Visit to the toy brand, hand-over to design.

They want a small remote control toy robot for their own label: palm-sized, for play on tables and smooth indoor floors. Volume is 200,000 a year, made by us as a contract toy moulder. Remember that we have no two-colour moulding machines, and that assembly is by hand with screwdrivers and small presses.

The character has a round head with a dark visor and lit eyes, stubby arms and tracked feet, in blue and black. A second edition swaps the two colours. Colour edges must be crisp and survive handling.

What it must do:
- Answer the handset they already own: infrared, 38 kHz, two keys, two channels. One key sends the robot forward. The other gets it away from an obstacle and onto a new heading, inside a 300 mm circle.
- Work from any side of the table at 2 m. Two robots must play together without confusion.
- Drive at 90 mm/s or more, legs rocking and head turning as it goes.
- Have arms that a child can pose and that stay put.

Limits:
- Standing in its pack: 85 mm high, 70 wide, 50 deep at most. Mass 45 g at most with batteries, because it ships in a light blister.
- Supply 4.5 V from replaceable cells sold in ordinary shops, with half an hour of play per set. It sells with the cells fitted, and they must not drain on the shelf.
- Toy safety rules (EN 71, EN 62115): cells out of reach without a tool, and the cover's screw stays with the cover.
- A child leans on the head with 50 N, twists the head with 0.34 N m and loads an arm at the elbow with 10 N. Nothing may break.
- Children will also push it along by hand and hold it while it runs. The drive must survive both.

## Design

**What the brief really asks**

The mass limit and the half hour of play pull against each other, so the cells come first. Three AAA cells give 4.5 V, but they weigh about 35 g of the 45 g allowed and are 44.5 mm long. Three LR44 button cells weigh 3 × 1.95 = 5.9 g and form a row 16.2 mm long, which lies across the back of a small torso. I take those and accept that a button cell dislikes heavy current. Everything downstream must be frugal.

The hard load cases come from children: 50 N on the crown, a twisted head, a bent arm, and a drive pushed backwards through its gears.

**One motor, two keys**

Two motors, one per side, would steer in any direction. The handset has only two keys, and a second motor adds another gear train and driver. One reversible motor can do the job if reversing also steers.

Real running tracks on a common axle would resist every turn. So the tracks are dummies, and wheels hide inside and between them. Two 12.4 mm drive wheels sit on one axle, with a 7 mm front wheel 17.5 mm ahead. The front wheel's pin lies in a seat on one side and a slot on the other. Going forward it stands square. In reverse its free end rolls 10 × tan 12° = 2.1 mm along the slot, and the robot backs round a radius of roughly 85 mm.

Both drive wheels are fixed to the axle, so one must slip in the turn. The left has a TPE tyre; the right runs on bare acetal.

**Gearing and torque**

A 6 × 12 mm coreless motor runs at about 34,000 rpm on fresh cells. Four compound gears and an output gear of module 0.3 reduce that by 2.9⁴ × 2.8 = 198. The axle turns at 172 rpm, and the tread moves at 12.4π × 171.7 / 60 = 111 mm/s. Part-used cells leave 3.9 V − 0.045 A × 33 ohm − 0.6 V = 1.8 V to turn it, of the 3.3 V at 41,000 rpm: about 73 mm/s.

Rolling, turning, legs and head need an estimated 0.8 mN m at the axle. Part-used cells push about 100 mA through the stalled motor. Less 25 mA for its own friction, that gives 0.075 A × 0.77 mN m/A × 198 × 0.85⁵ = 5 mN m.

A child's push would reach the teeth through the same ratio. The output gear therefore runs free on the axle and drives the right wheel through two moulded leaves in six flutes. They should ride over at 7 to 10 mN m, against an estimated 26 for the teeth.

The axle is hardened steel, 1.5 mm, with a flat at each end. The wheels' bores are 1.44 mm. The two tolerance bands add up to 0.056 mm, less than the 0.06 mm of grip, so the fit starts tight, but by as little as 0.004 mm, which creep or warmth can undo.

**Legs and head from the same axle**

Crank pins on the wheels, 1.3 mm off centre and opposed, run in slots inside the tracks. The axle lies 19.4 mm from the hips' axis, so each leg rocks asin(1.3 / 19.4) = 3.8° each way.

An eccentric of 1.6 mm throw rocks an acetal lever whose finger turns the neck about 13° each way. A separate head motor would cost mass and current for the same movement.

When a child twists the head, two lugs on the neck post meet ribs in the torso at 16°. At 0.34 N m the hollow post sees 340 / 42 mm³ = 8 MPa. The lever's slim arms bend 3.4 mm at 35 MPa instead of breaking.

**Carrying a child's weight**

The head stands on the neck post's collar, the collar on the torso, and the torso on two hip posts of the gearbox. Half of 50 N on each post, 5.1 mm from the case, gives 128 N mm / 5.6 mm³ = 23 MPa in ABS, not counting the notch at its sharp root. About 31 N goes on to the drive axle. At the flat that is 67 N mm / 0.25 mm³ = 270 MPa, against a yield point of 640 in steel hardened to class 8.8.

**Arms that stay put**

Each arm turns at shoulder and elbow on a 3.5 mm post. A washer-head screw seats on the post's end, so its tightness does not set the friction. A 1 mm silicone O-ring squeezed to 0.8 mm does, at an estimated 17 mN m. A 2 g arm with its mass 20 mm out needs 0.4. With 10 N at the elbow in the worst direction, 13 mm from its root, the acetal shoulder post sees about 31 MPa.

**Colour without paint**

Paint wears at edges and needs masking. Without two-colour machines, each colour becomes its own moulding: black ear caps, chest insert, arms and tracks against blue shells. The second edition only swaps the granulate.

**Electronics and wires**

One FR4 board stands in the head with the slide switch. Its receiver, decoder, motor driver and eye lamps aren't in the model yet. The switch gives channel A, off and channel B. The receiver looks up through a deep red PC strip on the crown, so it favours no side of the table. The eyes shine through rings where the smoked PC visor is thinned.

Four 0.4 mm wires rise through the neck's 4.2 mm bore. The three-way plug is 3.3 mm wide and passes too. The plugs have two and three ways, so they cannot be exchanged.

**How the pieces are made**

At 200,000 a year all the plastic pieces are injection moulded. The head and torso shells are ABS with walls near 1.2 mm, drafted and parted at the middle plane, so that neck, shoulder posts and ears are trapped in the seam. Gears, drive wheels, head lever, neck post and shoulder posts are acetal. The compound and output gears are fed in a sunken well, so that the gate's stub meets no neighbour. The front wheel is TPU.

The axle is headed from wire, hardened and nickel plated. The cell contacts are stamped from 0.1 mm spring steel. Motor, switch, cells, screws, steel pins, O-rings and plugs are bought.

**Assembly and service**

1. Pins, gears, axle and front wheel go into the right case half. The left half closes on them.
2. Motor, clutch wheel, head lever and drive wheel follow.
3. The hatch's nut and the cell contacts go into the rear torso, then the gearbox. The neck post hooks onto the lever and swings into its seat, the shoulder posts drop into the seam, and two screws close the torso.
4. The rear head shell with the board goes on, the leads plug in, and the face closes with one screw.
5. Legs and arms are screwed on, and the shoulder pads are cemented over the shoulder screws.
6. The cells go in over a lifting ribbon. The hatch hooks in by a tab and takes one M1.6 screw.

Only the hatch is meant for the owner.

**Check against the brief**

- Size in the pack: met, about 75 × 60 × 44 mm of 85 × 70 × 50 with the forearms forward.
- Mass: met by estimate, 38 g of 45.
- Speed: missed on part-used cells, 73 mm/s against 90, so the gear ratio must come down. Fresh cells give 111 mm/s.
- Turning inside 300 mm: to be tested. Geometry gives about 240 mm, but the right wheel's slip depends on the floor.
- 4.5 V from shop cells: met, 3 × 1.5 V.
- Half an hour: to be tested. 45 mA for half an hour is 23 mAh of a nominal 130, but button cells yield less at this current.
- Shelf drain: not shown. The switch's middle position must cut the 2 mA logic too, and the insulating strip for the hatch's slit is still to be drawn.
- Handset at 2 m from any side: to be tested.
- Two robots together: to be tested. The channel switch separates the commands, but both handsets share the 38 kHz carrier and may drown each other.
- Legs and head moving: met, 3.8° and about 13° each way.
- Cells behind a tool, screw retained: met in the design. The screw's 1.15 mm waist turns in a hole that its 1.6 mm thread cannot fall through. The standards' drop tests are still to be done.
- 50 N on the head: to be tested. The axle holds by calculation; the hip posts need a rounded root and a sum that counts its notch; the soft front wheel and its slender nose share the load.
- 0.34 N m twist: to be tested. The post holds by calculation; the lugs, the torso's ribs and the square in the head's floor are unproven.
- 10 N at the elbow: to be tested. The shoulder post's 31 MPa must be reckoned again with the notch at its root; the upper arm, its elbow post and the screws are unproven.
- Arms stay put: to be tested, with a large margin.
- Pushing and holding: to be tested, since the clutch's slip torque is an estimate. Part-used cells give only 5 mN m, so a held robot stalls its motor, whose heating must be worked out.
- Colours: met, with each colour moulded through.

Some weak spots remain. Grip alone keeps the wheels on the axle, which stays open: its ends need a knurl or a groove. The small gears have little overlap, with a contact ratio of about 1.3 that falls if the centres spread. The rocking tracks clear the floor by only 1 mm and the tail's skid by 0.6 mm, so this is no carpet toy.

design.py (build123d, millimetres) builds the pieces and their assembly, and ends with product, the parts list, where each made piece names the folder of its shop programs. Its other words: bodies: what moves as one, the first standing still; joins: how the copies of a body hold; joints: a tree, each at 0 in the pose drawn; stops: copies that meet at the end of a range; loops: pins that close a linkage; couples: gears, screws, belts and cables; followers: pushed along until they touch; rolls: how it runs on the floor; cables: drawn only; order: each copy with the way it comes from, and how far; show: about six seconds of the product at work; along: threaded on before the wire is fixed; pushed: stays until it is moved on; in_place: wound, tied or threaded where it sits; yearly: how many are made in a year; spec: the ratings, loads, sizes and flows of such a product; turn: leaves its place by turning; drives: what moves each axis; tolerances: datums, sizes and fits that matter, by piece. Part 1 of 3:

FILE: design.py
"""A palm-sized infrared toy robot. It faces -y; +x is its left."""
import math
from bisect import bisect
from functools import cache
from itertools import accumulate

from build123d import *


WALL = 1.2
DRAFT = 0.7
SHUT_OFF = 3.5  # lean of a hidden edge at which the mould's halves close on each other
COVE = WALL / 2  # radius of an inside corner
PLAY, RUN = 0.1, 0.2  # where pieces only sit or run on steel, and where moulded ones run on each other
SNUG, LEAD_IN = 0.06, 0.3  # play of a gear on ground or drawn steel; chamfer at a bore's mouth or a post's end
FRONT, REAR = -1, 1  # the shells part at y = 0
SIDES = LEFT, RIGHT = 1, -1

# Thread-forming screws and their bosses
SCREW_D, SCREW_HEAD, SCREW_PITCH = 1.7, 3.2, 0.65
PILOT, SCREW_HOLE, SCREW_WELL = 1.35, 1.9, 3.7
BOSS, TUBE, SEAT, SPIGOT = 3.8, 5.6, 1.0, 0.5  # SEAT: plastic under a head; SPIGOT: how far a boss enters its mate
COLLAR_D, COLLAR_T = 4.8, 0.4  # washer head of the hip and arm screws
LONG, SHORT, CASE_SCREW_L = 6, 5, 10

# Head: a half ball on a shallow bowl, drawn out toward the face
HEAD_Z, HEAD_R = 55, 19
HEAD_BOWL = [(2.5, 46), (8, 46.2), (12, 46.5), (14.5, 47), (16.3, 47.8), (17.5, 48.9), (18.4, 50.6), (18.9, 53)]  # radius, z
HEAD_DEPTH = {FRONT: 21.3, REAR: 17}
HEAD_BROW = {FRONT: 0.6, REAR: 1.3}  # how much fuller the dome is than an ellipse, two thirds of the way up
HEAD_CHIN = {FRONT: 1.0, REAR: 0}  # and how much fuller the bowl is at its floor
HEAD_FULL = {FRONT: 2.25, REAR: 1.95}  # 2 is an ellipse in plan
VISOR = [(0, 68.7), (3.6, 68.3), (7, 66.7), (10, 63.6), (12, 59.8), (12.6, 57), (11.8, 55.5), (9.6, 55), (5, 54.9), (0, 54.9)]  # x, z
FRAME_W, FRAME_UP = 1.8, 0.9
VISOR_FLANGE, VISOR_BACK = 0.8, -12.4
EYE, EYE_D, EYE_W, EYE_SPLIT, EYE_SKIN = (5.2, 60.8), 5, 0.8, 1, 0.7  # x and z of the split rings, where the smoked visor is thinned from behind
GROOVE_Z, GROOVE_W, GROOVE_DEEP = 56.7, 0.7, 0.5
CROWN_W, CROWN_Y, CROWN_UP, CROWN_DOWN = 6.4, (-7.5, 11.8), 1.0, 1.7
CROWN_LUG, CROWN_SHELF = (4.6, 5), 70.3  # lugs' reach in x and length, the shelf that they lie on
GATE_ROOM = 0.7  # beside a lug, for the stub of its gate
EAR_X, EAR_D, EAR_DOME_D, EAR_H = 17.9, 12.2, 7.6, 2.5
EAR_STEM, EAR_FLANGE = 3.2, 6.4
SWITCH_Z, RECESS_Y, RECESS, SWITCH_SLOT = 61.4, 12.8, (11.4, 5.2), (7, 2.5)
HEAD_SCREW_Z, HEAD_WELL = 52.8, 3.9
HEAD_FLOOR = 47.9  # flat inside, so that the bowl is thickest where it bears on the neck
HEAD_PIN, HEAD_PIN_D = (12.4, 66), 1.4

# Slide switch SP3T and the board: the lever shows
SWITCH, SWITCH_LEVER, SWITCH_TRAVEL = (10.6, 4.4, 4.5), (2, 1.5, 4), 2
SWITCH_PINS, SWITCH_LEGS = (-3, -1, 1, 3), (-5.1, 5.1)
BOARD_T, BOARD_W, BOARD_Z, BOARD_CORNER = 0.8, 27, (48.9, 68), (1, 6)
BOARD_Y = RECESS_Y - SEAT - SWITCH[2]  # its back, which carries the switch
BOARD_SCREW, BOARD_NOTCH = (9.6, 59.4), 7.4
WIRE_D, PLUG_PITCH, SOCKET, PLUG = 0.4, 0.8, (3, 2, 2.6), (1.7, 1.2, 3.2)  # JST SUR for AWG 32: length beyond the pins, width, height
SOCKET_WALL, PLUG_GRIP = 0.6, 0.03
SOCKETS = {2: (9.8, 51.4), 3: (-9.4, 51.4)}  # by their ways: two for the cells and three for the motor, so that the plugs cannot change places
RECEIVER = (0, 65)  # it looks up at the crown strip

# Torso rows: z, half width, depth to the front, fullness there, depth to the rear, fullness there
TORSO = [(4, 14, 14.4, 4, 13.1, 4), (12, 14, 13.6, 4, 13.1, 4), (18, 14, 13, 3.8, 12.6, 3.6), (20.5, 14, 13, 3.4, 12.2, 3.1), (22.3, 14, 13.9, 3, 12, 2.7),
         (24.3, 14.2, 15.1, 2.7, 12, 2.4), (27, 15, 16, 2.7, 12, 2.3), (30.5, 15.5, 16.2, 2.7, 12, 2.3), (34, 15.3, 15.6, 2.7, 11.8, 2.3),
         (38, 14.4, 14.1, 2.6, 11.4, 2.3), (41.3, 13, 12.2, 2.5, 10.6, 2.2), (43, 11.5, 10.9, 2.3, 9.8, 2.1), (44.2, 10.3, 10.2, 2.1, 9.2, 2), (46, 9.6, 9.7, 2, 8.7, 2)]
TORSO_TOP, TORSO_BOTTOM = 45.2, 5.1
ARCH_X, ARCH_Z = 8.7, 12.1  # the sides and the back stop above the drive wheels
CHEST_Z, CHEST, CHEST_RIM, CHEST_UP = 36.9, (5.2, 12.8), 1.6, 0.5
TORSO_SCREWS = [(10.5, 17, 0), (-6, 36.7, -1.3)]  # x, z and the y at which the bosses meet

# Battery housing, three LR44 cells (IEC 60086: 11.6 x 5.4) and the hatch
CELL_D, CELL_H, CELLS = 11.6, 5.4, 3
CELL_Y, CELL_Z, BAY_R, BAY_X, BAY_WALL = 7.2, 33.5, 5.9, 9.3, 1.0
PACK_Y, PACK = 14.3, [(10.8, 41), (10.8, 26.6), (8, 23.9), (3.6, 21.9)]  # its back, and its outline in x, z
PACK_DEEP, PACK_DRAFT, PACK_SEAMS = 10, 3, (27.4, 39.2)
PACK_ROOF = [(13.4, 9.6, 40.9), (7, 6.8, 43.8)]  # y, half width, z
HATCH_T, HATCH = 1.1, [(9.5, 39.8), (9.5, 28.6), (7.9, 26.6), (4.6, 26.6), (3.2, 22.9)]
HATCH_SCREW_Z, HATCH_SINK, HATCH_BOSS = 25, 1.0, 5.2
HATCH_SCREW_L, HATCH_THREAD, HATCH_WAIST = 4, 1.4, 1.15  # captive M1.6 screw: its waist turns free in a hole that its thread cannot fall through
HATCH_TAB, HATCH_SLIT = (4, 0.7, 1.2), (7.8, 1, 8.2)  # tab: width, reach, depth; slit for the insulating strip: x, width, length
PLAQUE_Z, PLAQUE_UP = 34.7, 0.8
PLAQUE = [(0, 4.1), (2.6, 4.4), (5.3, 4.8), (7, 3.4), (6.8, 1.6), (6.4, 0)]  # a quarter of the wavy outline
NUT_AF, NUT_H = 3.2, 1.3  # ISO 4032 M1.6
CONTACT_T, CONTACT_W, CONTACT_TAIL = 0.1, 5, 2.4
CONTACT_ROOT, CONTACT_ANGLE, CONTACT_R, CONTACT_LEG = 1.9, 12.4, 1.0, 5.5  # y of the first bend; the bow as three cells of 5.4 squeeze it
CONTACT_FREE = 8.5  # degrees more when it is free: it rises 0.75, presses with 2 N at 670 MPa, and still presses on cells of 5.0
CELL_STOP = (0.25, 3, 4)  # ribs beside each leaf stop the cells this far past their place, at 890 MPa; the ribs' near and far sides
RIBBON = (4, 0.08)  # lifts the middle cell out
CONTACT_TAB, CONTACT_EYE, CONTACT_FOLD = 2.1, 1, 4 * CONTACT_T  # the tab is folded over the bay's wall, and the wire is soldered in its eye
BAY_BACK = CELL_Y - BAY_R - BAY_WALL

# Neck post: its collar shows
NECK_D, NECK_BORE, NECK_FLANGE, NECK_KEY = 6.4, 4.2, 9.4, 6.4
NECK_Z = (42.7, 44.1, TORSO_TOP, 46.05, HEAD_FLOOR + 0.15, 49.1)  # fork and flange, journal, collar, key, flange
NECK_FOOT = 0.8  # the lower flange and its lugs reach this far below the fork
NECK_LUG, NECK_STOP = (3.8, 7.2, 0.3), 16  # width, reach and corner of the two lugs; the turn at which they meet the torso's ribs
FINGER_Y, FINGER_D = -1.7, 1.4
LANE = 0.5  # of the four wires in the open bore, which also passes their plugs

# Legs. Rows: z, half length, width from the middle, how much the side falls back toward the ends
LEG = [(7.5, 12.6, 20.2, 3.2), (8.2, 15.7, 21.2, 3.2), (9.4, 18.1, 21.7, 3.2), (11.1, 19.5, 21.8, 3.1), (13.8, 20, 21.7, 3), (16.5, 19.6, 21.3, 2.9),
       (19.4, 18.6, 20.6, 2.5), (21.5, 17.1, 20, 2.1), (22.8, 15.3, 19.6, 1.8), (24, 12.8, 19.2, 1.4), (26, 9.2, 18.5, 0.8), (28.5, 5.3, 17.6, 0.3), (30.2, 2.4, 17, 0.1)]
LEG_FULL, LEG_LEAN, LEG_GAP = 8, 2.5, 1.4
WAIST, WAIST_FULL = (16.9, 15.9), 2.7  # the cut-out round the torso: half length, width; the hatch clears its rim wherever the legs stop
HIP_Z, HIP_POST, HIP_WELL, HIP_X = 24.5, 3.7, 5.8, 15.7
HIP_RIB, HIP_HUB = (9.4, 10.5), 7.8
BADGE, BADGE_X, BADGE_LEAN = (7.8, 12.4, 10.3), 22.6, 3  # triangular relief: foot, width, height
TRACK_TOP, TRACK_Z, TRACK_X = 10.6, 7, 17.6
TRACK_ENDS = {FRONT: (-16.5, 3.8), REAR: (17, 4.2)}  # y and radius of toe and heel
SOLE_R = 4.3  # between them it sags round the false wheels
TRACK_WALL, TRACK_SINK = 1.3, 1.3
TRACK_FLOOR_X, TRACK_SLOT_X, CHEEK = 14.5, 12.3, 1.4  # where the floor and the crank pin's slot begin, and the slot's walls
TRACK_OPEN, TRACK_WINDOW = 17.2, 17.6  # half lengths of the openings above and below, which narrow outward
TRACK_SIDE = 32.6  # length of the sunk side's upper edge
TREAD_GROOVES = (28, -48)  # degrees above level
FALSE_WHEEL = (11.2, 6.3, 5.2)  # y, z, diameter
TRACK_PEG, TRACK_PEG_D = (9, 12.9), 1.6

# Arms, about the shoulder: x outward along its axis, z up
SHOULDER, SPLAY = (14.3, 37.5), 17.5
PAD = [(-1, 8.7), (3, 8.45), (6, 7.8), (8, 7), (10, 5.8), (11.6, 4.4), (12.7, 2.9), (13.3, 1.5), (13.5, 0)]  # x, radius
PAD_AXIS, PAD_FOOT, PAD_WALL = -3.3, -4.8, 1.3
PAD_CREST, PAD_BAND = (10.8, 5, 0.45), (8.1, -0.8, 0.4)  # crest: length, half width, height; band: start, top, depth
ARM_X, LUG_T, LUG_R, ELBOW_Z, PIVOT_HEAD, ELBOW_BOSS = (3.7, 9.3), 1.5, 3.9, -9, 4.2, 1.1
KNUCKLE_R, STUB_Z, HEEL = 3.6, -6.8, 2.1
PIVOT_D, PIVOT_L = 3.5, 4  # the post of shoulder and elbow, on which a washer-head screw seats
PIVOT_NECK, PIVOT_FLANGE, SHOULDER_SEAT = 4.4, 7.4, 1.7  # the shoulder's post is keyed by a square and trapped by a flange in the torso's seam
RING_CORD, RING_GAP, RING_SEAT = 1, 0.8, 6  # O-ring 3.5 x 1 round each post, squeezed by a fifth: 8 N, which holds 17 mN m
FOREARM, FIST, FIST_L, FIST_X, FINGERS = (-3.6, 2.4), (-4.4, 3.2), (11, 20), 11, 1.4
ARM_POSE = 5
ELBOW_BEND = {LEFT: 8, RIGHT: 11}
SHOULDER_RANGE, ELBOW_RANGE = (-45, 35), (4, 86)  # the leg stops the arm; the stub stops the forearm, measured from square

# Drive, with places as y, z: treads, lobes and skid show
MODULE, PINION, WHEEL, OUTPUT, SHIFT, BACKLASH = 0.3, 10, 29, 28, 0.35, 0.06
PINION_TOOTH, WHEEL_TOOTH = (1.15, 1.15), (0.85, 1.6)  # modules above and below the pitch circle: the contact ratio is 1.3, and 1.1 with the centres 0.12 apart
WHEEL_W, PINION_W, GEAR_STEP = 1.2, 1.8, 1.55
GATE_R, GATE_WELL, GATE_RELIEF = 2.4, 1.4, 0.3  # a gear is fed in a well, a third of its face deep, so that the gate's stub meets no neighbour
MOTOR_D, MOTOR_L, MOTOR_SHAFT, MOTOR_REACH, MOTOR_X, MOTOR_RPM = 6, 12, 0.8, 2.4, 2, 41000
RUNNING_RPM = 34000  # on half-used cells
PINION_L, PINION_FLOOR = 2.6, 0.8  # it is pressed on until the shaft meets the floor of its bore
PIN_GRIP, PINION_GRIP, AXLE_GRIP = 0.01, 0.04, 0.06  # by how much the bores are tight on their steel
PINION_BAND = 0.03  # its bore is held within this each way, since its grip alone carries the drive
WHEEL_BAND, AXLE_BAND = 0.031, 0.025  # so are the wheels' bores and the axle, since their grip alone keeps the clutch and the eccentric engaged
CASE_X, CASE_WALL, CUP_X = 5.4, 1.0, (3, 9)
GEAR_PIN, GEAR_PIN_L, GEAR_PIN_X = 1, 10, 5.1  # the pins are pressed into the right half, down to a floor
PIN_CAP, PIN_LIP = 0.4, 0.22  # a low cap backs that floor, and a lip in the left half keeps them in
CASE_SPIGOT, PIN_FIT, CASE_ROOM = 2.7, 0.02, 0.3  # the middle pin locates the halves, and the front spigot clocks them in a slot that points at it; the other pins and the rear spigot have room
AXLE_D, AXLE_FLAT, AXLE_X, AXLE_POINT = 1.5, 0.5, 10.5, 0.2  # a flat at each end, this far from the axis and on opposite sides, clocks the cranks
TYRE_D, RIM_D, WHEEL_X, WHEEL_FLANGE = 12.4, 10, (5.6, 8.2, 9, 11.5, 14.2), 11.2  # eccentric, flange, rim, crank pin, end
TYRE_W, JOURNAL_D, JOURNAL_X = 1.7, 4.2, 7.6  # the output gear is free on the axle; its hub is the right journal, and ends in the clutch's flutes
FLUTES, FLUTE_DEEP, FLUTE_ANGLE = 6, 0.28, 100
CLUTCH_X, DRUM_R = (6, 7.8, 8.9, 10.9), (5, 5.9)  # drum and leaves, boss, tread, end
SPOKE, CLUTCH_BOSS = 3, 3.4
LEAF_T, LEAF_GAP, LEAF_BITE = 0.8, 0.35, 0.25  # how far a leaf stands off the hub, and its nose in a flute
THROW, CRANK_D, CRANK_LEAD = 1.3, 2.4, 35  # the legs lead the head by CRANK_LEAD
HEAD_THROW, ECCENTRIC_D = 1.6, 6.4
LEVER_X, LEVER_ARM = 5.6, (0.9, 0.7)  # half width of its arms at root and tip
STEER_D, STEER_W, STEER_PIN, STEER_PIN_L, STEER_ANGLE = 7, 2.8, 1.5, 10, 12
LOBE_X, LOBE_R, STEER_PIVOT, STEER_POCKET = (2.4, 7.2), 2.1, -5, 5.25  # the pocket takes a pin of 9.75 to 10.25
SKID = (13.2, 2.6, 2)  # y, z, radius


def step(start, length, angle):
    return start[0] + length * math.cos(math.radians(angle)), start[1] + length * math.sin(math.radians(angle))


def bearing(a, b):
    return math.degrees(math.atan2(b[1] - a[1], b[0] - a[0]))


def slope(angle):
    return math.tan(math.radians(angle))


CENTRES = MODULE * (PINION + WHEEL) / 2
AXLE, HIP, STEER = (6.5, TYRE_D / 2), (0, HIP_Z), (-11, STEER_D / 2)
PIN_B = step(AXLE, MODULE * (PINION + OUTPUT) / 2, 125)
PIN_C = step(PIN_B, CENTRES, 200)
PIN_A = step(PIN_B, CENTRES, 97)
MOTOR = step(PIN_A, CENTRES, 177)
GEAR_PLACES = [PIN_A, PIN_B, PIN_C, PIN_B]
GEAR_X = [CASE_X - WALL - 0.25 - WHEEL_W - PINION_W - k * GEAR_STEP for k in range(4)]
OUTPUT_X = (-CASE_X + WALL + PLAY, GEAR_X[3] + PINION_W - PLAY)
CASE_SCREWS = [(-9.6, 13), (9.2, 14.6)]
RATIO = (WHEEL / PINION) ** 4 * OUTPUT / PINION  # 198
SLOT_ANGLE = bearing(HIP, AXLE)
CRANK_ANGLE = {LEFT: SLOT_ANGLE + CRANK_LEAD, RIGHT: SLOT_ANGLE + CRANK_LEAD + 180}
CRANK = {side: step(AXLE, THROW, angle) for side, angle in CRANK_ANGLE.items()}
SWING = {side: bearing(HIP, at) - SLOT_ANGLE for side, at in CRANK.items()}
FINGER = (LEVER_X + FINGER_D / 2, FINGER_Y)


# ---------------------------------------------------------------- forms

def post(at, way, d, length, draft=0.5):
    """A round boss or hole, d across at its start, that widens along way."""
    plane = Plane(at, z_dir=way)
    return Solid.make_cone(d / 2, d / 2 + length * slope(draft), length, plane) if draft else Solid.make_cylinder(d / 2, length, plane)


def mouth(at, way, d, size=LEAD_IN):
    """The lead-in of a hole, d across, that starts at a face and runs along way."""
    return Solid.make_cone(d / 2 + size + 0.05, d / 2 - 0.05, size + 0.1, Plane(at, z_dir=way).offset(-0.05))


def nose(at, way, d):
    """What a chamfer takes off a post, d across, that ends at a point and runs back along way."""
    end = Plane(at, z_dir=way)
    return Solid.make_cylinder(d / 2 + 0.2, LEAD_IN + 0.1, end) - Solid.make_cone(d / 2 - LEAD_IN, d / 2 + 0.1, LEAD_IN + 0.1, end)


def pilot(at, way, grip):
    """The hole in which a screw forms its thread, 0.8 deeper than the screw reaches."""
    return post(Vector(at) + Vector(way) * (grip + 0.8), -Vector(way), PILOT - 0.05, grip + 1.3)


def rib(x, z, y, side, length=22, draft=0.5):
    """A rib along y that spans x and z at its free edge y, and thickens toward the wall on that side."""
    grow = 2 * length * slope(draft)
    root = Plane((sum(x) / 2, y + side * length, sum(z) / 2), (1, 0, 0), (0, -side, 0))
    return Solid.extrude_taper(Face.make_rect(abs(x[1] - x[0]) + grow, z[1] - z[0] + grow, root), (0, -side * length, 0), draft)


def block(x, y, z):
    (x0, x1), (y0, y1), (z0, z1) = sorted(x), sorted(y), sorted(z)
    return Solid.make_box(x1 - x0, y1 - y0, z1 - z0, Plane((x0, y0, z0)))


def both(half):
    """An outline, anticlockwise, from its +x half given from the top down."""
    return [*half[::-1], *((-x, z) for x, z in half if x)]


def belt(circles):
    """The face inside a band laid anticlockwise round circles (x, y, radius)."""
    ways = [bearing(a, b) - math.degrees(math.acos((a[2] - b[2]) / math.dist(a[:2], b[:2]))) for a, b in zip(circles, circles[1:] + circles[:1])]
    edges = []
    for k, c in enumerate(circles):
        start, end, after = ways[k - 1], ways[k - 1] + (ways[k] - ways[k - 1]) % 360, circles[(k + 1) % len(circles)]
        edges.append(Edge.make_three_point_arc(*(step(c, c[2], a) for a in (start, (start + end) / 2, end))))
        edges.append(Edge.make_line(step(c, c[2], end), step(after, after[2], end)))
    return Face(Wire(edges))


def smooth(rows, count):
    """Rows at even steps on curves through the given ones, without overshoot."""
    steps = [math.dist(a[:3], b[:3]) for a, b in zip(rows, rows[1:])]
    rates = [[(v - u) / h for u, v in zip(a, b)] for a, b, h in zip(rows, rows[1:], steps)]
    slopes = [rates[0], *([2 * p * q / (p + q) if p * q > 0 else 0 for p, q in zip(a, b)] for a, b in zip(rates, rates[1:])), rates[-1]]
    run, out = [0, *accumulate(steps)], []
    for i in range(count):
        s = run[-1] * i / (count - 1)
        k = min(bisect(run, s), len(steps)) - 1
        t, h = (s - run[k]) / steps[k], steps[k]
        out.append([(1 + 2 * t) * (1 - t) ** 2 * a + t * (1 - t) ** 2 * h * p + t * t * (3 - 2 * t) * b + t * t * (t - 1) * h * q
                    for a, b, p, q in zip(rows[k], rows[k + 1], slopes[k], slopes[k + 1])])
    return out


def grown(profile, gap):
    """A profile moved to its right by gap."""
    near = zip(profile[:1] + profile[:-1], profile[1:] + profile[-1:])
    return [step(p, gap, bearing(a, b) - 90) for p, (a, b) in zip(profile, near)]


def bow(z, half, depth, full, way, lean=1.5, fall=0.0, past=1.0, count=8):
    """A level section that bulges by depth toward way (an angle in plan) and starts past behind the middle plane. Its flanks lean in for draft."""
    fine = [(half + past * slope(lean), -past)]
    for k in range(201):
        c, s = (abs(f(k * math.pi / 400)) ** (2 / full) for f in (math.cos, math.sin))
        deep = (depth - fall * c * c) * s
        fine.append(((half - deep * slope(lean)) * c * (k < 200), deep))
    run = [0, *accumulate(map(math.dist, fine, fine[1:]))]
    quarter = []
    for k in range(count):
        i = bisect(run, s := run[-1] * k / count) - 1
        quarter.append([u + (v - u) * (s - run[i]) / (run[i + 1] - run[i]) for u, v in zip(fine[i], fine[i + 1])])
    points = [Vector(b, a, z).rotate(Axis.Z, way) for a, b in [*quarter, fine[-1], *((-a, b) for a, b in quarter[::-1])]]
    ways = [Vector(end, -slope(lean), 0).rotate(Axis.Z, way).normalized() * (run[-1] / count) for end in (1, -1)]
    return Wire([Edge.make_spline(points, ways, parameters=list(range(len(points))), scale=False), Edge.make_line(points[-1], points[0])])


def head_depth(side, r, z):
    """How far the head reaches to that side at height z, where it is r to each ear."""
    return r / HEAD_R * (HEAD_DEPTH[side] + 2.6 * HEAD_BROW[side] * (max(z - HEAD_Z, 0) / HEAD_R) ** 2 + HEAD_CHIN[side] * (min(z - HEAD_Z, 0) / (HEAD_Z - HEAD_BOWL[0][1])) ** 2)


@cache
def skull(side, gap=0.0):
    """Half of the head, gap outside its skin."""
    dome = [step((0, HEAD_Z), HEAD_R, a) for a in (0, 10, 20, 30, 40, 50, 60, 70, 78, 85)]
    skin = smooth(HEAD_BOWL + dome, 22)
    return Solid.make_loft([bow(z, r, r - row[0] + head_depth(side, *row), HEAD_FULL[side], 90 * side, past=(0.8 - gap / 5) * r / 10)
                            for (r, z), row in zip(grown(skin, gap), skin)])


def thinned(rows, wall):
    """Rows (z, size, size, ...) with a wall taken off their two sizes."""
    near = zip(rows[:1] + rows[:-1], rows[1:] + rows[-1:])
    return [(r[0], *(r[i] - wall * math.hypot(1, (b[i] - a[i]) / (b[0] - a[0])) for i in (1, 2)), *r[3:]) for r, (a, b) in zip(rows, near)]


@cache
def trunk(side, gap=0.0):
    """Half of the torso, gap outside its skin."""
    rows = [(*r[:2], *(r[2:4] if side == FRONT else r[4:])) for r in TORSO]
    return Solid.make_loft([bow(*r, 90 * side, past=1 - gap / 3) for r in smooth(thinned(rows, -gap), 22)])


@cache
def haunch(wall=0.0):
    """The left leg, wall inside its skin."""
    rows = thinned(LEG, wall)
    if wall:
        rows = [(LEG[0][0] + wall, *rows[2][1:]), *rows[3:-2], (LEG[-2][0] - wall, *rows[-2][1:])]
    return Solid.make_loft([bow(z, half, wide, LEG_FULL, 0, LEG_LEAN, fall, 1 + wall, 12) for z, half, wide, fall in smooth(rows, 20)])


def foremost(shape):
    return shape.faces().sort_by(Axis.Y)[0]


# ---------------------------------------------------------------- head

def visor_prism(gap, lean=0.15):
    """The visor's outline grown by gap, drawn out along y; it narrows forward by lean."""
    half, ends = [(-VISOR[-2][0], VISOR[-2][1]), *VISOR[::-1], (-VISOR[1][0], VISOR[1][1])], []
    for y, more in ((-6, lean), (-24, -lean)):
        line = grown(half, gap + more)[1:-1]
        ends.append(Wire([Edge.make_spline([(s * x, y, z) for x, z in line[::s]], [(1, 0, 0), (-1, 0, 0)][::s]) for s in SIDES]))
    return Solid.make_loft(ends, ruled=True)


def crown_prism(gap=0.0, flare=0.0):
    """The crown strip's outline, gap larger; as the slot in the shells it flares toward their seam."""
    half = CROWN_W / 2 + gap
    with BuildPart() as prism:
        with BuildSketch(Plane.XY.offset(HEAD_Z + 11)) as plan:
            Polygon(*both([(half, CROWN_Y[1] + gap), *([(half + flare, 0)] if flare else []), (half, CROWN_Y[0] - gap)]), align=None)
            fillet(plan.vertices().group_by(Axis.Y)[-1], half - 0.3)
        extrude(amount=12, taper=0 if flare else DRAFT)
    return prism.part


def crown_dome(gap):
    """The head's midline, gap outside its skin, turned about the y axis."""
    arc = [step((0, 0), HEAD_R, a) for a in range(30, 151, 10)]
    line = grown([(head_depth(REAR if r > 0 else FRONT, r, HEAD_Z + z), z) for r, z in arc], gap)
    with BuildPart() as dome:
        with BuildSketch(Plane((0, 0, HEAD_Z), (0, 1, 0), (0, 0, 1))):
            with BuildLine():
                Spline(line)
                Polyline(line[-1], (line[-1][0], 0), (line[0][0], 0), line[0])
            make_face()
        revolve(axis=Axis((0, 0, HEAD_Z), (0, 1, 0)))
    return dome.part


def recess(gap=0.0):
    """The switch's recess, gap larger."""
    with BuildPart() as funnel:
        with BuildSketch(Plane.XZ.offset(-RECESS_Y + gap)):
            with Locations((0, SWITCH_Z)):
                RectangleRounded(RECESS[0] + 1.4 * gap, RECESS[1] + 1.4 * gap, 0.4 + gap)
        with BuildSketch(Plane.XZ.offset(-RECESS_Y - 5)):
            with Locations((0, SWITCH_Z - 0.3)):
                RectangleRounded(RECESS[0] + 4.6 + 2.2 * gap, RECESS[1] + 5.4 + 2.2 * gap, 0.6 + gap)
        loft(ruled=True)
    return funnel.part


def head_half(side, room_less):
    """What both head shells share: the floor, ear seats, shelves for the crown strip and pin bosses."""
    with BuildPart() as room:
        add(skull(side, -WALL))
        add(wedge(EAR_X - WALL, side), mode=Mode.INTERSECT)
        add(rib((-HEAD_R, HEAD_R), (TORSO_TOP, HEAD_FLOOR), -2 * side, side, 24), mode=Mode.SUBTRACT)
        for s in SIDES:
            add(post((s * HEAD_PIN[0], -2 * side, HEAD_PIN[1]), (0, side, 0), 3.4, 18), mode=Mode.SUBTRACT)
            add(rib((s * (CROWN_W / 2 + 0.3), s * (CROWN_LUG[0] + GATE_ROOM + 0.85)), (CROWN_SHELF - 1, CROWN_SHELF), -2 * side, side, 16), mode=Mode.SUBTRACT)
            add(rib((s * (CROWN_LUG[0] + GATE_ROOM), s * (CROWN_LUG[0] + GATE_ROOM + 1)), (CROWN_SHELF - 0.9, 75), -2 * side, side, 16), mode=Mode.SUBTRACT)
        add(room_less, mode=Mode.SUBTRACT)
    return room.part


def wedge(x, side):
    """All between two flats at +-x that lean in for draft."""
    with BuildPart() as flats:
        with BuildSketch(Plane.XY.offset(40)):
            Polygon(*both([(x - y * side * slope(1), y) for y in sorted((26 * side, -3 * side), reverse=True)]), align=None)
        extrude(amount=40)
    return flats.part


def head_openings(gap=0.0):
    """Notches in the seam for the crown strip, the ear caps and the neck's square."""
    key = (NECK_KEY + PLAY) / 2 + gap
    ears = [post((s * (EAR_X - 2), 0, HEAD_Z), (s, 0, 0), EAR_STEM + PLAY + 2 * gap, 3, 0) for s in SIDES]
    return [crown_prism(gap, 0.12), *ears, block((-key, key), (-key, key), (44, 49))]


def make_head_front():
    with BuildPart() as frame:
        add(skull(FRONT, FRAME_UP))
        add(visor_prism(FRAME_W, 0.4), mode=Mode.INTERSECT)
        fillet(foremost(frame.part).edges(), 0.7)
    with BuildPart() as band:  # from the frame up to the crown strip
        add(skull(FRONT, FRAME_UP - 0.15))
        with BuildSketch(Plane.XY.offset(VISOR[0][1] + 0.5)):
            Polygon(*both([(CROWN_W / 2 + 0.3, CROWN_Y[0] - 0.06), (CROWN_W / 2, -18)]), align=None)
        extrude(amount=8, mode=Mode.INTERSECT)
    with BuildPart() as grooves:
        add(block((-20, 20), (-19, -3), (GROOVE_Z - GROOVE_W / 2, GROOVE_Z + GROOVE_W / 2)))
        add(skull(FRONT, -GROOVE_DEEP), mode=Mode.SUBTRACT)
    with BuildPart() as shell:
        add(skull(FRONT))
        add(grooves.part, mode=Mode.SUBTRACT)
        add([frame.part, band.part])
        add(wedge(EAR_X, FRONT), mode=Mode.INTERSECT)
        add(head_half(FRONT, [post((0, 2, HEAD_SCREW_Z), (0, -1, 0), BOSS - 0.2, 24)]), mode=Mode.SUBTRACT)
        split(bisect_by=Plane.XZ)
        add([visor_prism(0), *head_openings()], mode=Mode.SUBTRACT)
        add([post((s * HEAD_PIN[0], -0.5, HEAD_PIN[1]), (0, 1, 0), HEAD_PIN_D, 2.3, 0) for s in SIDES])
        add(post((0, -0.5, HEAD_SCREW_Z), (0, 1, 0), BOSS - 0.5, 0.5 + SPIGOT, 0))
        add(pilot((0, SPIGOT, HEAD_SCREW_Z), (0, -1, 0), LONG - SEAT), mode=Mode.SUBTRACT)
    return shell.part


def make_head_rear():
    bosses = [post((s * BOARD_SCREW[0], BOARD_Y, BOARD_SCREW[1]), (0, 1, 0), BOSS, 10) for s in SIDES]
    web = rib((-0.5, 0.5), (HEAD_FLOOR - 0.5, HEAD_SCREW_Z - 2), NECK_FLANGE / 2 + 0.5, REAR, 13)  # ties the screw's well to the floor
    with BuildPart() as shell:
        add(skull(REAR))
        add(wedge(EAR_X, REAR), mode=Mode.INTERSECT)
        add(head_half(REAR, [recess(SEAT), post((0, -2, HEAD_SCREW_Z), (0, 1, 0), HEAD_WELL + 2, 20), web, *bosses]), mode=Mode.SUBTRACT)
        split(bisect_by=Plane.XZ, keep=Keep.BOTTOM)
        add([recess(), *head_openings()], mode=Mode.SUBTRACT)
        with BuildSketch(Plane.XZ.offset(-RECESS_Y - 1)):
            with Locations((0, SWITCH_Z)):
                Rectangle(*SWITCH_SLOT)
        extrude(amount=3, mode=Mode.SUBTRACT)
        add(screw_seat(0, HEAD_SCREW_Z, 0, HEAD_WELL), mode=Mode.SUBTRACT)
        for s in SIDES:
            add(post((s * HEAD_PIN[0], -1, HEAD_PIN[1]), (0, 1, 0), HEAD_PIN_D + PLAY, 4, 0), mode=Mode.SUBTRACT)
            add(pilot((s * BOARD_SCREW[0], BOARD_Y, BOARD_SCREW[1]), (0, 1, 0), SHORT - BOARD_T), mode=Mode.SUBTRACT)
    return shell.part


def screw_seat(x, z, y, well=SCREW_WELL):
    """In a rear shell: the socket for the front boss's spigot, the screw's hole and the well for its head."""
    return [post((x, y - 1, z), (0, 1, 0), BOSS - 0.5 + PLAY, 1 + SPIGOT, 0), post((x, y - 1, z), (0, 1, 0), SCREW_HOLE, 4, 0), post((x, y + SPIGOT + SEAT, z), (0, 1, 0), well, 18)]


def make_visor():
    with BuildPart() as flange:  # lies behind the opening
        add(skull(FRONT, -WALL - 0.03))
        add(visor_prism(VISOR_FLANGE), mode=Mode.INTERSECT)
        add(block((-16, 16), (-24, 0), (VISOR[-1][1] + 0.5, VISOR[3][1])), mode=Mode.INTERSECT)
    with BuildPart() as eyes:
        with BuildSketch(Plane.XZ.offset(-VISOR_BACK + 2)):
            with Locations(*[(s * EYE[0], EYE[1]) for s in SIDES]):
                Circle(EYE_D / 2)
                Circle(EYE_D / 2 - EYE_W, mode=Mode.SUBTRACT)
                Rectangle(EYE_D + 1, EYE_SPLIT, mode=Mode.SUBTRACT)
        extrude(amount=10)
        add(skull(FRONT, FRAME_UP + 0.1 - EYE_SKIN), mode=Mode.INTERSECT)
    with BuildPart() as visor:
        add(skull(FRONT, FRAME_UP + 0.1))
        add(visor_prism(-0.05), mode=Mode.INTERSECT)
        fillet(foremost(visor.part).edges(), 0.4)
        add(flange.part)
        add(skull(FRONT, -2 * WALL - 0.03), mode=Mode.SUBTRACT)
        add(skull(FRONT, FRAME_UP - 1.4) & visor_prism(-1.5), mode=Mode.SUBTRACT)
        add(eyes.part, mode=Mode.SUBTRACT)
        split(bisect_by=Plane.XZ.offset(-VISOR_BACK))
    return visor.part


def make_crown_strip():
    with BuildPart() as lugs:
        add([block((s * 2, s * CROWN_LUG[0]), (-CROWN_LUG[1] / 2, CROWN_LUG[1] / 2), (CROWN_SHELF + PLAY, 74)) for s in SIDES])
        add(crown_dome(-WALL - PLAY), mode=Mode.INTERSECT)
    with BuildPart() as strip:
        add(crown_dome(CROWN_UP))
        add(crown_prism(), mode=Mode.INTERSECT)
        top = strip.faces().sort_by(Axis.Z)[-1]
        fillet(top.edges().sort_by(Axis.Y)[1:], 0.6)
        add(crown_dome(-CROWN_DOWN), mode=Mode.SUBTRACT)
        add(lugs.part)
    return strip.part


def make_ear_cap():
    """Along z, from the head's flat."""
    with BuildPart() as ear:
        with BuildSketch(Plane.XZ):
            with BuildLine():
                Polyline((0, EAR_H), (0, -WALL - 1.45), (EAR_FLANGE / 2, -WALL - 1.4), (EAR_FLANGE / 2, -WALL - 0.2), (EAR_STEM / 2, -WALL - 0.15),
                         (EAR_STEM / 2, 0), (EAR_D / 2, 0.08), (EAR_D / 2, 0.5))
                ThreePointArc((EAR_D / 2, 0.5), (EAR_D / 2 - 0.8, 1), (EAR_DOME_D / 2, 1.3))
                ThreePointArc((EAR_DOME_D / 2, 1.3), (EAR_DOME_D / 2 - 0.25, 1.6), (EAR_DOME_D / 2 - 0.7, 1.85))
                TangentArc((0, EAR_H), (EAR_DOME_D / 2 - 0.7, 1.85), tangent=(1, 0))
            make_face()
        revolve(axis=Axis.Z)
    return ear.part


def make_board():
    """Bare; x and y are the head's x and z, and the parts stand on +z, toward the face."""
    with BuildPart() as board:
        with BuildSketch() as outline:
            with Locations((0, sum(BOARD_Z) / 2)):
                Rectangle(BOARD_W, BOARD_Z[1] - BOARD_Z[0])
            for end, corner in zip((0, -1), BOARD_CORNER):
                chamfer(outline.vertices().group_by(Axis.Y)[end], corner)
            with Locations((0, HEAD_SCREW_Z - 2)):
                SlotCenterToCenter(4, BOARD_NOTCH, 90, mode=Mode.SUBTRACT)
            for d, places in board_holes():
                with Locations(*places):
                    Circle(d / 2, mode=Mode.SUBTRACT)
        extrude(amount=BOARD_T)
    return board.part


def board_holes():
    return [(SCREW_HOLE, [(s * BOARD_SCREW[0], BOARD_SCREW[1]) for s in SIDES]), (0.9, [(x, SWITCH_Z) for x in SWITCH_PINS]),
            (1.5, [(x, SWITCH_Z) for x in SWITCH_LEGS]), (0.9, [(RECEIVER[0] + k * 2.54, RECEIVER[1]) for k in (-1, 0, 1)])]


def make_neck_post():
    z, angle, reach = NECK_Z, bearing((0, 0), FINGER), math.hypot(*FINGER) + 1.5
    with BuildPart() as neck:
        with BuildSketch(Plane.XY.offset(z[0] - NECK_FOOT)):
            Circle(NECK_FLANGE / 2)
            RectangleRounded(NECK_LUG[0], 2 * NECK_LUG[1], NECK_LUG[2])
        extrude(amount=z[1] - z[0] - RUN - PLAY + NECK_FOOT)
        with BuildSketch(Plane.XY.offset(z[0])):
            with Locations(Rot(0, 0, angle)):
                RectangleRounded(reach, FINGER_D + 2.4, 0.5, align=(Align.MIN, Align.CENTER))
                with Locations((reach, 0)):
                    SlotCenterToCenter(4.6, FINGER_D + RUN, mode=Mode.SUBTRACT)
        extrude(amount=z[1] - z[0] - RUN - PLAY)
        for d, low, high in ((NECK_D, z[0], z[2]), (NECK_FLANGE, z[2], z[3]), (NECK_FLANGE, z[4], z[5])):
            with BuildSketch(Plane.XY.offset(low)):
                Circle(d / 2)
            extrude(amount=high - low)
        with BuildSketch(Plane.XY.offset(z[3])):
            RectangleRounded(NECK_KEY, NECK_KEY, 0.5)
        extrude(amount=z[4] - z[3])
        add(post((0, 0, z[0] - 1), (0, 0, 1), NECK_BORE, 9), mode=Mode.SUBTRACT)
        chamfer(neck.faces().sort_by(Axis.Z)[-1].edges(), 0.3)
    return neck.part


# ---------------------------------------------------------------- torso

def shoulder(side):
    return Pos(side * SHOULDER[0], 0, SHOULDER[1]) * Rot(0, -side * SPLAY, 0) * Rot(0, 0, 0 if side == LEFT else 180)


def arm_place(side):
    return shoulder(side) * Rot(side * ARM_POSE, 0, 0)


def torso_trim(side, top=TORSO_TOP, flat=PLAY, inner=False):
    """The collar's top and the shoulders' flats, with draft; the wheel arches and the lower edge, which lean further."""
    x = lambda z: SHOULDER[0] - flat / math.cos(math.radians(SPLAY)) - (z - SHOULDER[1]) * slope(SPLAY)
    prism = lambda half, lean: Solid.extrude_taper(Face(Wire.make_polygon([(px, -2 * side, pz) for px, pz in both(half)[::-side]])), (0, 22 * side, 0), lean)
    apron = [(ARCH_X, ARCH_Z), (ARCH_X, TORSO_BOTTOM)] if side == FRONT else []
    flats = prism([(x(top), top), (x(20), 20), (x(20), 0)], 0.6)
    return flats if inner else flats & prism([(25, 50), (25, ARCH_Z), *apron], SHUT_OFF)


def torso_room(side, rooted=()):
    """The inside of a torso shell, less the ribs that hold the gearbox and stop the neck. Where bodies are rooted in its wall, the corners round them and under the collar are rounded."""
    y, z = CASE_SCREWS[side == REAR]
    width, reach, corner = NECK_LUG
    stop = (width / 2 - corner) * math.cos(math.radians(NECK_STOP)) + (reach - corner) * math.sin(math.radians(NECK_STOP)) + corner
    with BuildPart() as cradle:
        add(rib((-CASE_X - 1.4, CASE_X + 1.4), (z - 0.5, z + 0.5), y, side, 8))
        add(block((-CASE_X - PLAY, CASE_X + PLAY), (0, y + side * (2.2 + PLAY)), (0, 30)), mode=Mode.SUBTRACT)
        add(block((-CASE_X - 2, 0), (0, y + side * (SCREW_HEAD + PLAY) / 2), (0, 30)), mode=Mode.SUBTRACT)  # clears the screw's head
    with BuildPart() as room:
        add(trunk(side, -WALL))
        add(torso_trim(side, NECK_Z[1], SHOULDER_SEAT, True), mode=Mode.INTERSECT)
        if rooted:
            fillet(room.faces().sort_by(Axis.Z)[-1].edges().sort_by(SortBy.LENGTH)[-1], COVE)
        for body in rooted:
            add(body, mode=Mode.SUBTRACT)
            fillet(room.faces().sort_by(SortBy.AREA)[-1].edges().filter_by(lambda e: body.distance_to(e @ 0.5) < 0.01), COVE)
        add(cradle.part, mode=Mode.SUBTRACT)
        add([rib((s * HIP_RIB[0], s * HIP_RIB[1]), (HIP_Z - 3.2, HIP_Z + 3.2), -2 * side, side, 18) for s in SIDES], mode=Mode.SUBTRACT)
        add([rib((s * stop, s * (stop + WALL)), (NECK_Z[0], TORSO_TOP), side * (reach - 2), side, 8) for s in SIDES], mode=Mode.SUBTRACT)
    return room.part


def torso_seats(gap=0.0):
    """Half bores in the seam: neck, hip posts and room for the legs' hubs; and the squares of the shoulders' posts."""
    key = (-(PIVOT_NECK + PLAY) / 2 - gap, (PIVOT_NECK + PLAY) / 2 + gap)
    seats = [post((0, 0, NECK_Z[1] - 0.5), (0, 0, 1), NECK_D + RUN + gap, 3, 0), post((-12, 0, HIP_Z), (1, 0, 0), HIP_POST + 0.15, 24, 0)]
    for s in SIDES:
        seats += [shoulder(s) * block((-SHOULDER_SEAT - 0.5, 1), key, key), post((s * 11, 0, HIP_Z), (s, 0, 0), HIP_HUB + 0.5 + gap, 6, 0)]
    return seats


def chest_prism(gap):
    with BuildPart() as prism:
        with BuildSketch(Plane.XZ.offset(6)):
            with Locations((0, CHEST_Z)):
                SlotOverall(CHEST[1] + 2 * gap + 0.2, CHEST[0] + 2 * gap + 0.2, 90)
        extrude(amount=13, taper=DRAFT)
    return prism.part


def make_torso_front():
    with BuildPart() as rim:
        add(trunk(FRONT, CHEST_UP))
        add(chest_prism(CHEST_RIM), mode=Mode.INTERSECT)
        fillet(foremost(rim.part).edges(), 0.45)
    with BuildPart() as room:
        add(torso_room(FRONT))
        for x, z, y in TORSO_SCREWS:
            add(post((x, y or 2, z), (0, -1, 0), BOSS, 18), mode=Mode.SUBTRACT)
        x, z, _ = TORSO_SCREWS[0]
        add(rib((x, x + 4), (z - 1.5, z + 1.5), 2, FRONT, 18), mode=Mode.SUBTRACT)  # ties that boss to the wall
        add(rib((-15, MOTOR_X - MOTOR_L - 0.25), (MOTOR[1] - 2.4, MOTOR[1] - 1.4), MOTOR[0] + 2, FRONT, 14), mode=Mode.SUBTRACT)  # keeps the motor in its sleeve
    with BuildPart() as shell:
        add(trunk(FRONT))
        add(rim.part)
        add(torso_trim(FRONT), mode=Mode.INTERSECT)
        add(room.part, mode=Mode.SUBTRACT)
        split(bisect_by=Plane.XZ)
        add([chest_prism(0), *torso_seats()], mode=Mode.SUBTRACT)
        with BuildSketch(Plane.XZ.offset(10)):  # arch over the front wheel
            with Locations((0, STEER[1])):
                RectangleRounded(2 * LOBE_X[0] + 0.4, STEER_D + 1, 1.6)
        extrude(amount=8, mode=Mode.SUBTRACT)
        for x, z, y in TORSO_SCREWS:
            add(post((x, y - 0.5, z), (0, 1, 0), BOSS - 0.5, 0.5 + SPIGOT, 0))
            add(pilot((x, y + SPIGOT, z), (0, -1, 0), LONG - SEAT), mode=Mode.SUBTRACT)
    return shell.part


def pack():
    """The battery housing; its roof rises to the collar."""
    with BuildPart() as housing:
        with BuildSketch(Plane.XZ.offset(-PACK_Y)) as outline:
            Polygon(*both(PACK), align=None)
            fillet(outline.vertices(), 1.2)
        extrude(amount=PACK_DEEP, taper=-PACK_DRAFT)
        fillet(housing.faces().sort_by(Axis.Y)[-1].edges(), 0.6)
        for y, half, z in PACK_ROOF:
            with BuildSketch(Plane.XZ.offset(-y)) as outline:
                Polygon(*both([(half, z), (PACK[0][0] - 0.2, PACK[0][1] - 0.8), (PACK[0][0] - 0.2, CELL_Z)]), align=None)
                fillet(outline.vertices().group_by(Axis.Y)[-1], 1.5)
        loft(ruled=True)
        for z in PACK_SEAMS:  # false seams
            with BuildSketch(Plane.XY.offset(z - 0.2)):
                Rectangle(30, 30)
                Polygon(*both([(PACK[0][0] - 1, PACK_Y - 0.3), (PACK[0][0] - 0.25, PACK_Y - 1), (PACK[0][0] + 0.4, 0)]), align=None, mode=Mode.SUBTRACT)
            extrude(amount=0.4, mode=Mode.SUBTRACT)
    return housing.part


def bay(gap=0.0):
    """The cells' trough, gap larger, open to the rear; its ends, on which the contacts bear, are the thicker."""
    end = BAY_X + gap * WALL / BAY_WALL
    with BuildPart() as trough:
        with BuildSketch(Plane.YZ):
            add(belt([(CELL_Y, CELL_Z, BAY_R + gap), (CELL_Y + 16, CELL_Z, BAY_R + gap + 16 * slope(0.6))]))
        extrude(amount=end + 1, both=True)
        add(rib((-end, end), (20, 45), CELL_Y - BAY_R - 2, REAR, 20), mode=Mode.INTERSECT)
        fillet(trough.edges().filter_by(lambda e: abs(e.center().X) > BAY_X - 1 and e.center().Y < PACK_Y + 1), COVE)
    return trough.part


def hatch_outline(gap):
    with BuildSketch() as outline:
        Polygon(*both(HATCH), align=None)
        fillet(outline.vertices().filter_by(lambda v: v.Y < HATCH[0][1] - 1 and abs(v.X) < 5), 1.3)
        if gap:
            offset(amount=gap)
    return outline.sketch


def hatch_seat():
    with BuildPart() as seat:
        with BuildSketch(Plane.XZ.offset(HATCH_T - PACK_Y)):
            add(hatch_outline(PLAY))
        extrude(amount=-3)
        with BuildSketch(Plane.XZ.offset(HATCH_SINK + SEAT - PACK_Y)):
            with Locations((0, HATCH_SCREW_Z)):
                Circle(HATCH_BOSS / 2 + PLAY)
            add(hatch_outline(PLAY), mode=Mode.INTERSECT)
        extrude(amount=-2)
    return seat.part


NUT_Y = PACK_Y - HATCH_SINK - HATCH_SCREW_L + NUT_H  # the face that the nut bears on; the thread leaves the nut before it meets the hatch
TAB_WINDOW = ((-HATCH_TAB[0] / 2 - 0.15, HATCH_TAB[0] / 2 + 0.15), (CELL_Z + 3.9, HATCH[0][1] + HATCH_TAB[1] + PLAY))


def tab_window(length=13):
    """The way from inside the torso to the back of the lip that the hatch's tab hooks behind."""
    return rib(*TAB_WINDOW, PACK_Y - HATCH_T, FRONT, length, SHUT_OFF)

def make_torso_rear():
    past, near, far = CELL_STOP
    with BuildPart() as trough:
        add(bay())
        add([rib((s * (CELLS * CELL_H / 2 + past), s * (BAY_X + 0.6)), sorted((CELL_Z + k * near, CELL_Z + k * far)), CELL_Y + 2, FRONT, 9) for s in SIDES for k in (-1, 1)], mode=Mode.SUBTRACT)
    with BuildPart() as room:
        add(torso_room(REAR, [bay(BAY_WALL), *(post((x, -2, z), (0, 1, 0), TUBE, 18) for x, z, y in TORSO_SCREWS if not y)]))
        back = SHOULDER_SEAT + WALL + 1.5 * PLAY  # a rib backs each shoulder's post while its screw is driven
        add([shoulder(s) * rib((-back - 1, -back), (0.4, 3), -2 * s, s, 12) for s in SIDES], mode=Mode.SUBTRACT)
        add(post((0, NUT_Y - NUT_H, HATCH_SCREW_Z), (0, 1, 0), 5.8, 5), mode=Mode.SUBTRACT)
    with BuildPart() as shell:
        add(trunk(REAR))
        add(pack())
        add(torso_trim(REAR), mode=Mode.INTERSECT)
        add(room.part, mode=Mode.SUBTRACT)
        split(bisect_by=Plane.XZ, keep=Keep.BOTTOM)
        add([post((x, y, z), (0, 1, 0), TUBE, 5) for x, z, y in TORSO_SCREWS if y])
        add([trough.part, hatch_seat(), *torso_seats()], mode=Mode.SUBTRACT)
        for x, z, y in TORSO_SCREWS:
            add(screw_seat(x, z, y), mode=Mode.SUBTRACT)
        add(tab_window(), mode=Mode.SUBTRACT)
        with BuildSketch(Plane.XY.offset(CELL_Z)):  # slots for the contacts' tails, bevelled where those are folded
            for s in SIDES:
                wall = BAY_X + 0.02
                Polygon(*[(s * x, y) for x, y in ((wall - 1, 3), (wall - 1, BAY_BACK - 0.5), (wall + 0.8, BAY_BACK - 0.5), (wall, BAY_BACK + 0.3), (wall, 3))][::s], align=None)
        extrude(amount=(CONTACT_TAIL + PLAY) / 2, both=True, mode=Mode.SUBTRACT)
        with BuildSketch(Plane.XZ.offset(-NUT_Y)):
            with Locations((0, HATCH_SCREW_Z)):
                RegularPolygon(NUT_AF / 2 - 0.015, 6, major_radius=False)
        extrude(amount=3, mode=Mode.SUBTRACT)
        add(post((0, NUT_Y - 1, HATCH_SCREW_Z), (0, 1, 0), 1.8, 4, 0), mode=Mode.SUBTRACT)
    return shell.part


def make_chest_insert():
    with BuildPart() as flange:
        add(trunk(FRONT, -WALL - 0.03))
        add(chest_prism(1), mode=Mode.INTERSECT)
        split(bisect_by=Plane.XY.offset(CHEST_Z + CHEST[1] / 2 - 1.5), keep=Keep.BOTTOM)
    with BuildPart() as insert:
        add(trunk(FRONT, CHEST_UP + 0.2))
        add(chest_prism(-0.05), mode=Mode.INTERSECT)
        fillet(foremost(insert.part).edges(), 0.7)
        add(flange.part)
        add(trunk(FRONT, -WALL - 1), mode=Mode.SUBTRACT)
    return insert.part


def make_hatch():
    back = Plane.XZ.offset(-PACK_Y)
    with BuildPart() as plaque:
        with BuildSketch(back.offset(0.5)):
            with BuildLine():
                Spline([(x, PLAQUE_Z + z) for x, z in both(PLAQUE + [(x, -z) for x, z in PLAQUE[-2::-1]])], periodic=True)
            make_face()
        extrude(amount=PLAQUE_UP + 0.5, dir=(0, 1, 0))
        fillet(plaque.faces().sort_by(Axis.Y)[-1].edges(), 0.6)
        with BuildSketch(back.offset(-PLAQUE_UP)):
            with Locations((0, PLAQUE_Z)):
                for angle in (38, -38):
                    SlotOverall(10.4, 0.7, angle)
        extrude(amount=0.3, mode=Mode.SUBTRACT)
    with BuildPart() as hatch:
        with BuildSketch(back):
            add(hatch_outline(0))
        extrude(amount=HATCH_T)
        with BuildSketch(back):  # low pad round the screw, with a nail notch
            Polygon(*both([(4.2, PLAQUE_Z - 3.5), (5, 28), (3.6, 26.4), (2.4, 23.5)]), align=None)
            Polygon(*both([(2.6, PLAQUE_Z - 3), (1.9, 28.6)]), align=None, mode=Mode.SUBTRACT)
        extrude(amount=-0.25)
        add(plaque.part)
        with BuildSketch(back):
            with Locations((0, HATCH_SCREW_Z)):
                Circle(HATCH_BOSS / 2)
            add(hatch_outline(0), mode=Mode.INTERSECT)
        extrude(amount=HATCH_SINK + SEAT)
        top, inner = HATCH[0][1], PACK_Y - HATCH_T
        with BuildSketch(Plane.YZ):  # the tab hooks behind the housing's lip
            Polygon((inner + 0.5, top - 1.5), (inner + 0.5, top), (inner - 0.15, top), (inner - 0.15, top + HATCH_TAB[1]),
                    (inner - HATCH_TAB[2], top + HATCH_TAB[1]), (inner - HATCH_TAB[2], top - 1.5), align=None)
        extrude(amount=HATCH_TAB[0] / 2, both=True)
        with BuildSketch(back.offset(-1)):
            with Locations((HATCH_SLIT[0], PLAQUE_Z - 0.7)):
                Rectangle(*HATCH_SLIT[1:])
        extrude(amount=3, mode=Mode.SUBTRACT)
        add([post((0, PACK_Y - HATCH_SINK, HATCH_SCREW_Z), (0, 1, 0), SCREW_HEAD + RUN, 2, 0), post((0, NUT_Y, HATCH_SCREW_Z), (0, 1, 0), PILOT, 4, 0)], mode=Mode.SUBTRACT)
    return hatch.part


CONTACT_RISE = (CELL_Y - CONTACT_ROOT) / math.cos(math.radians(CONTACT_ANGLE)) - 2 * CONTACT_R * math.radians(CONTACT_ANGLE)  # the straight between the bends
CONTACT_END = BAY_BACK + CONTACT_FOLD - (CONTACT_FOLD + CONTACT_T / 2) * math.pi / 2 - CONTACT_TAB  # of the tab before it is folded
CONTACT_TAPER = 4  # the leaf widens over this length toward its crest, from both ends


def make_contact(folded=True):
    """A bowed leaf with a solder tab; x runs along the strip, and z = 0 lies on the bay's end wall, on which its tip slides."""
    t, a = CONTACT_T, CONTACT_ANGLE
    with BuildPart() as leaf:
        with BuildSketch(Plane.XZ):
            with BuildLine():
                flat = Line((BAY_BACK + CONTACT_FOLD if folded else CONTACT_END, t / 2), (CONTACT_ROOT, t / 2))
                up = JernArc(flat @ 1, flat % 1, CONTACT_R + t / 2, a)
                rise = PolarLine(up @ 1, CONTACT_RISE, a)
                over = JernArc(rise @ 1, rise % 1, CONTACT_R + t / 2, -2 * a)
                leg = PolarLine(over @ 1, CONTACT_LEG, -a)
                if folded:
                    turn = JernArc(flat @ 0, (-1, 0), CONTACT_FOLD + t / 2, 90)
                    PolarLine(turn @ 1, CONTACT_TAB, -90)
            trace(line_width=t)
        extrude(amount=CONTACT_W, both=True)
        root, tip, taper = (up @ 1).X + 0.3, (leg @ 1).X - 0.3, CONTACT_TAPER * math.cos(math.radians(a))
        edge = [(-5, CONTACT_TAIL), (root, CONTACT_TAIL), (root + taper, CONTACT_W), (tip - taper, CONTACT_W), (tip, CONTACT_TAIL), (tip + 1, CONTACT_TAIL)]
        with BuildSketch():
            Polygon(*[(x, -w / 2) for x, w in edge], *[(x, w / 2) for x, w in edge[::-1]], align=None)
        extrude(amount=4, both=True, mode=Mode.INTERSECT)
        eye = ((-1, 0, CONTACT_EYE - CONTACT_FOLD - CONTACT_TAB), (1, 0, 0)) if folded else ((CONTACT_END + CONTACT_EYE, 0, -1), (0, 0, 1))
        add(post(*eye, CONTACT_EYE, 2, 0), mode=Mode.SUBTRACT)
    return leaf.part


# ---------------------------------------------------------------- arms

def pad_dome(gap):
    line = [(x, r) for r, x in grown([(r, x) for x, r in PAD], gap)[:-1]] + [(PAD[-1][0] + gap, 0)]
    with BuildPart() as dome:
        with BuildSketch(Plane((0, 0, PAD_AXIS), (1, 0, 0), (0, 1, 0))):
            with BuildLine():
                Spline(line, tangents=((1, -0.03), (0, -1)))
                Polyline(line[-1], (line[0][0], 0), line[0])
            make_face()
        revolve(axis=Axis((0, 0, PAD_AXIS), (1, 0, 0)))
    return dome.part


def make_shoulder_pad():
    with BuildPart() as crest:
        add(pad_dome(PAD_CREST[2]))
        with BuildSketch(Plane.XY.offset(-1)):
            with Locations((-2, 0)):
                Ellipse(PAD_CREST[0] + 2, PAD_CREST[1])
        extrude(amount=9, mode=Mode.INTERSECT)
        fillet(crest.faces().sort_by(Axis.Z)[-1].edges().filter_by(lambda e: e.center().X > 0), 0.45)
    with BuildPart() as band:
        with BuildSketch(Plane.XZ):
            Polygon((PAD_BAND[0] - 0.6, -6), (16, -6), (16, PAD_BAND[1] + 0.1), (PAD_BAND[0] + 0.4, PAD_BAND[1]), align=None)
        extrude(amount=10, both=True)
        add(pad_dome(-PAD_BAND[2]), mode=Mode.SUBTRACT)
    with BuildPart() as pad:
        add(pad_dome(0))
        add(crest.part)
        add([band.part, pad_dome(-PAD_WALL)], mode=Mode.SUBTRACT)
        split(bisect_by=Plane.YZ)
        split(bisect_by=Plane((0, 0, PAD_FOOT), z_dir=(-slope(DRAFT), 0, 1)))
    return pad.part


def arm_bore(at, way):
    """From a face that turns PLAY clear of its neighbour: the O-ring's seat, and the bore for the post."""
    at, way = Vector(at), Vector(way)
    seat = at + way * (RING_GAP - PLAY)
    return [post(seat, -way, RING_SEAT, 1, 0), post(at + way * PIVOT_L, -way, PIVOT_D + PLAY, PIVOT_L), mouth(seat, way, PIVOT_D + PLAY, 0.2)]


def make_upper_arm():
    inner, outer = ARM_X
    with BuildPart() as arm:
        with BuildSketch(Plane.XZ):  # end wall and floor, which close the pad
            Polygon((0, 6), (0, PAD_FOOT - 0.1), (inner, PAD_FOOT - 0.14), (outer + LUG_T + ELBOW_BOSS, PAD_FOOT - 0.04),
                    (outer + LUG_T + ELBOW_BOSS, PAD_FOOT + 1.1), (WALL, PAD_FOOT + 1.25), (WALL, 6), align=None)
        extrude(amount=9, both=True)
        add(pad_dome(-PAD_WALL - 0.03), mode=Mode.INTERSECT)
        for x, draft in ((inner, 0.08), (outer, 0)):  # the stub; its corners stop the forearm both ways
            with BuildSketch(Plane.YZ.offset(x)):
                Polygon(*both([(LUG_R + draft, PAD_FOOT + 0.4), (LUG_R + draft, STUB_Z + draft)]), align=None)
        loft()
        add(post((outer, 0, ELBOW_Z), (-1, 0, 0), 2 * KNUCKLE_R + RUN, 8, 0.6), mode=Mode.SUBTRACT)
        with BuildSketch(Plane.YZ.offset(outer)):  # the lug that carries the elbow
            Polygon(*both([(LUG_R - 1, PAD_FOOT + 0.4), (LUG_R, PAD_FOOT - 0.25), (LUG_R, ELBOW_Z)]), align=None)
            with Locations((0, ELBOW_Z)):
                Circle(LUG_R)
        extrude(amount=LUG_T)
        add([post((outer + LUG_T, 0, ELBOW_Z), (1, 0, 0), d, height, 0) for d, height in ((PIVOT_HEAD + 0.8, 0.3), (PIVOT_HEAD, ELBOW_BOSS))])  # the stepped boss on the lug
        fillet(arm.faces().group_by(Axis.X)[-1].sort_by(Axis.Z)[0].edges(), 0.4)
        end = (outer - PIVOT_L, 0, ELBOW_Z)
        add(post(end, (1, 0, 0), PIVOT_D - 0.06, PIVOT_L + 0.1))
        add([nose(end, (1, 0, 0), PIVOT_D - 0.06), pilot(end, (1, 0, 0), SHORT)], mode=Mode.SUBTRACT)
        add([post((PIVOT_L - PLAY, 0, 0), (-1, 0, 0), PIVOT_D + 2 * WALL, PIVOT_L - 0.6), post((RING_GAP + 0.9, 0, 0), (-1, 0, 0), RING_SEAT + 1.4, 1, 0)])
        add(block((0.5, PIVOT_L - PLAY), (-1.6, 1.6), (PAD_FOOT + 0.5, 0)))
        add(arm_bore((0, 0, 0), (1, 0, 0)), mode=Mode.SUBTRACT)
    return arm.part


def make_pivot_pin():
    """The shoulder's post, along z from the torso's flat."""
    wall = SHOULDER_SEAT - PLAY + 0.06
    with BuildPart() as pin:
        with BuildSketch(Plane.XY.offset(-wall)):
            Circle(PIVOT_FLANGE / 2)
        extrude(amount=-WALL)
        with BuildSketch():
            RectangleRounded(PIVOT_NECK, PIVOT_NECK, 0.4)
        extrude(amount=-wall)
        end = (0, 0, PIVOT_L)
        add(post(end, (0, 0, -1), PIVOT_D - 0.06, PIVOT_L + 0.1))
        add([nose(end, (0, 0, -1), PIVOT_D - 0.06), pilot(end, (0, 0, -1), SHORT)], mode=Mode.SUBTRACT)
    return pin.part
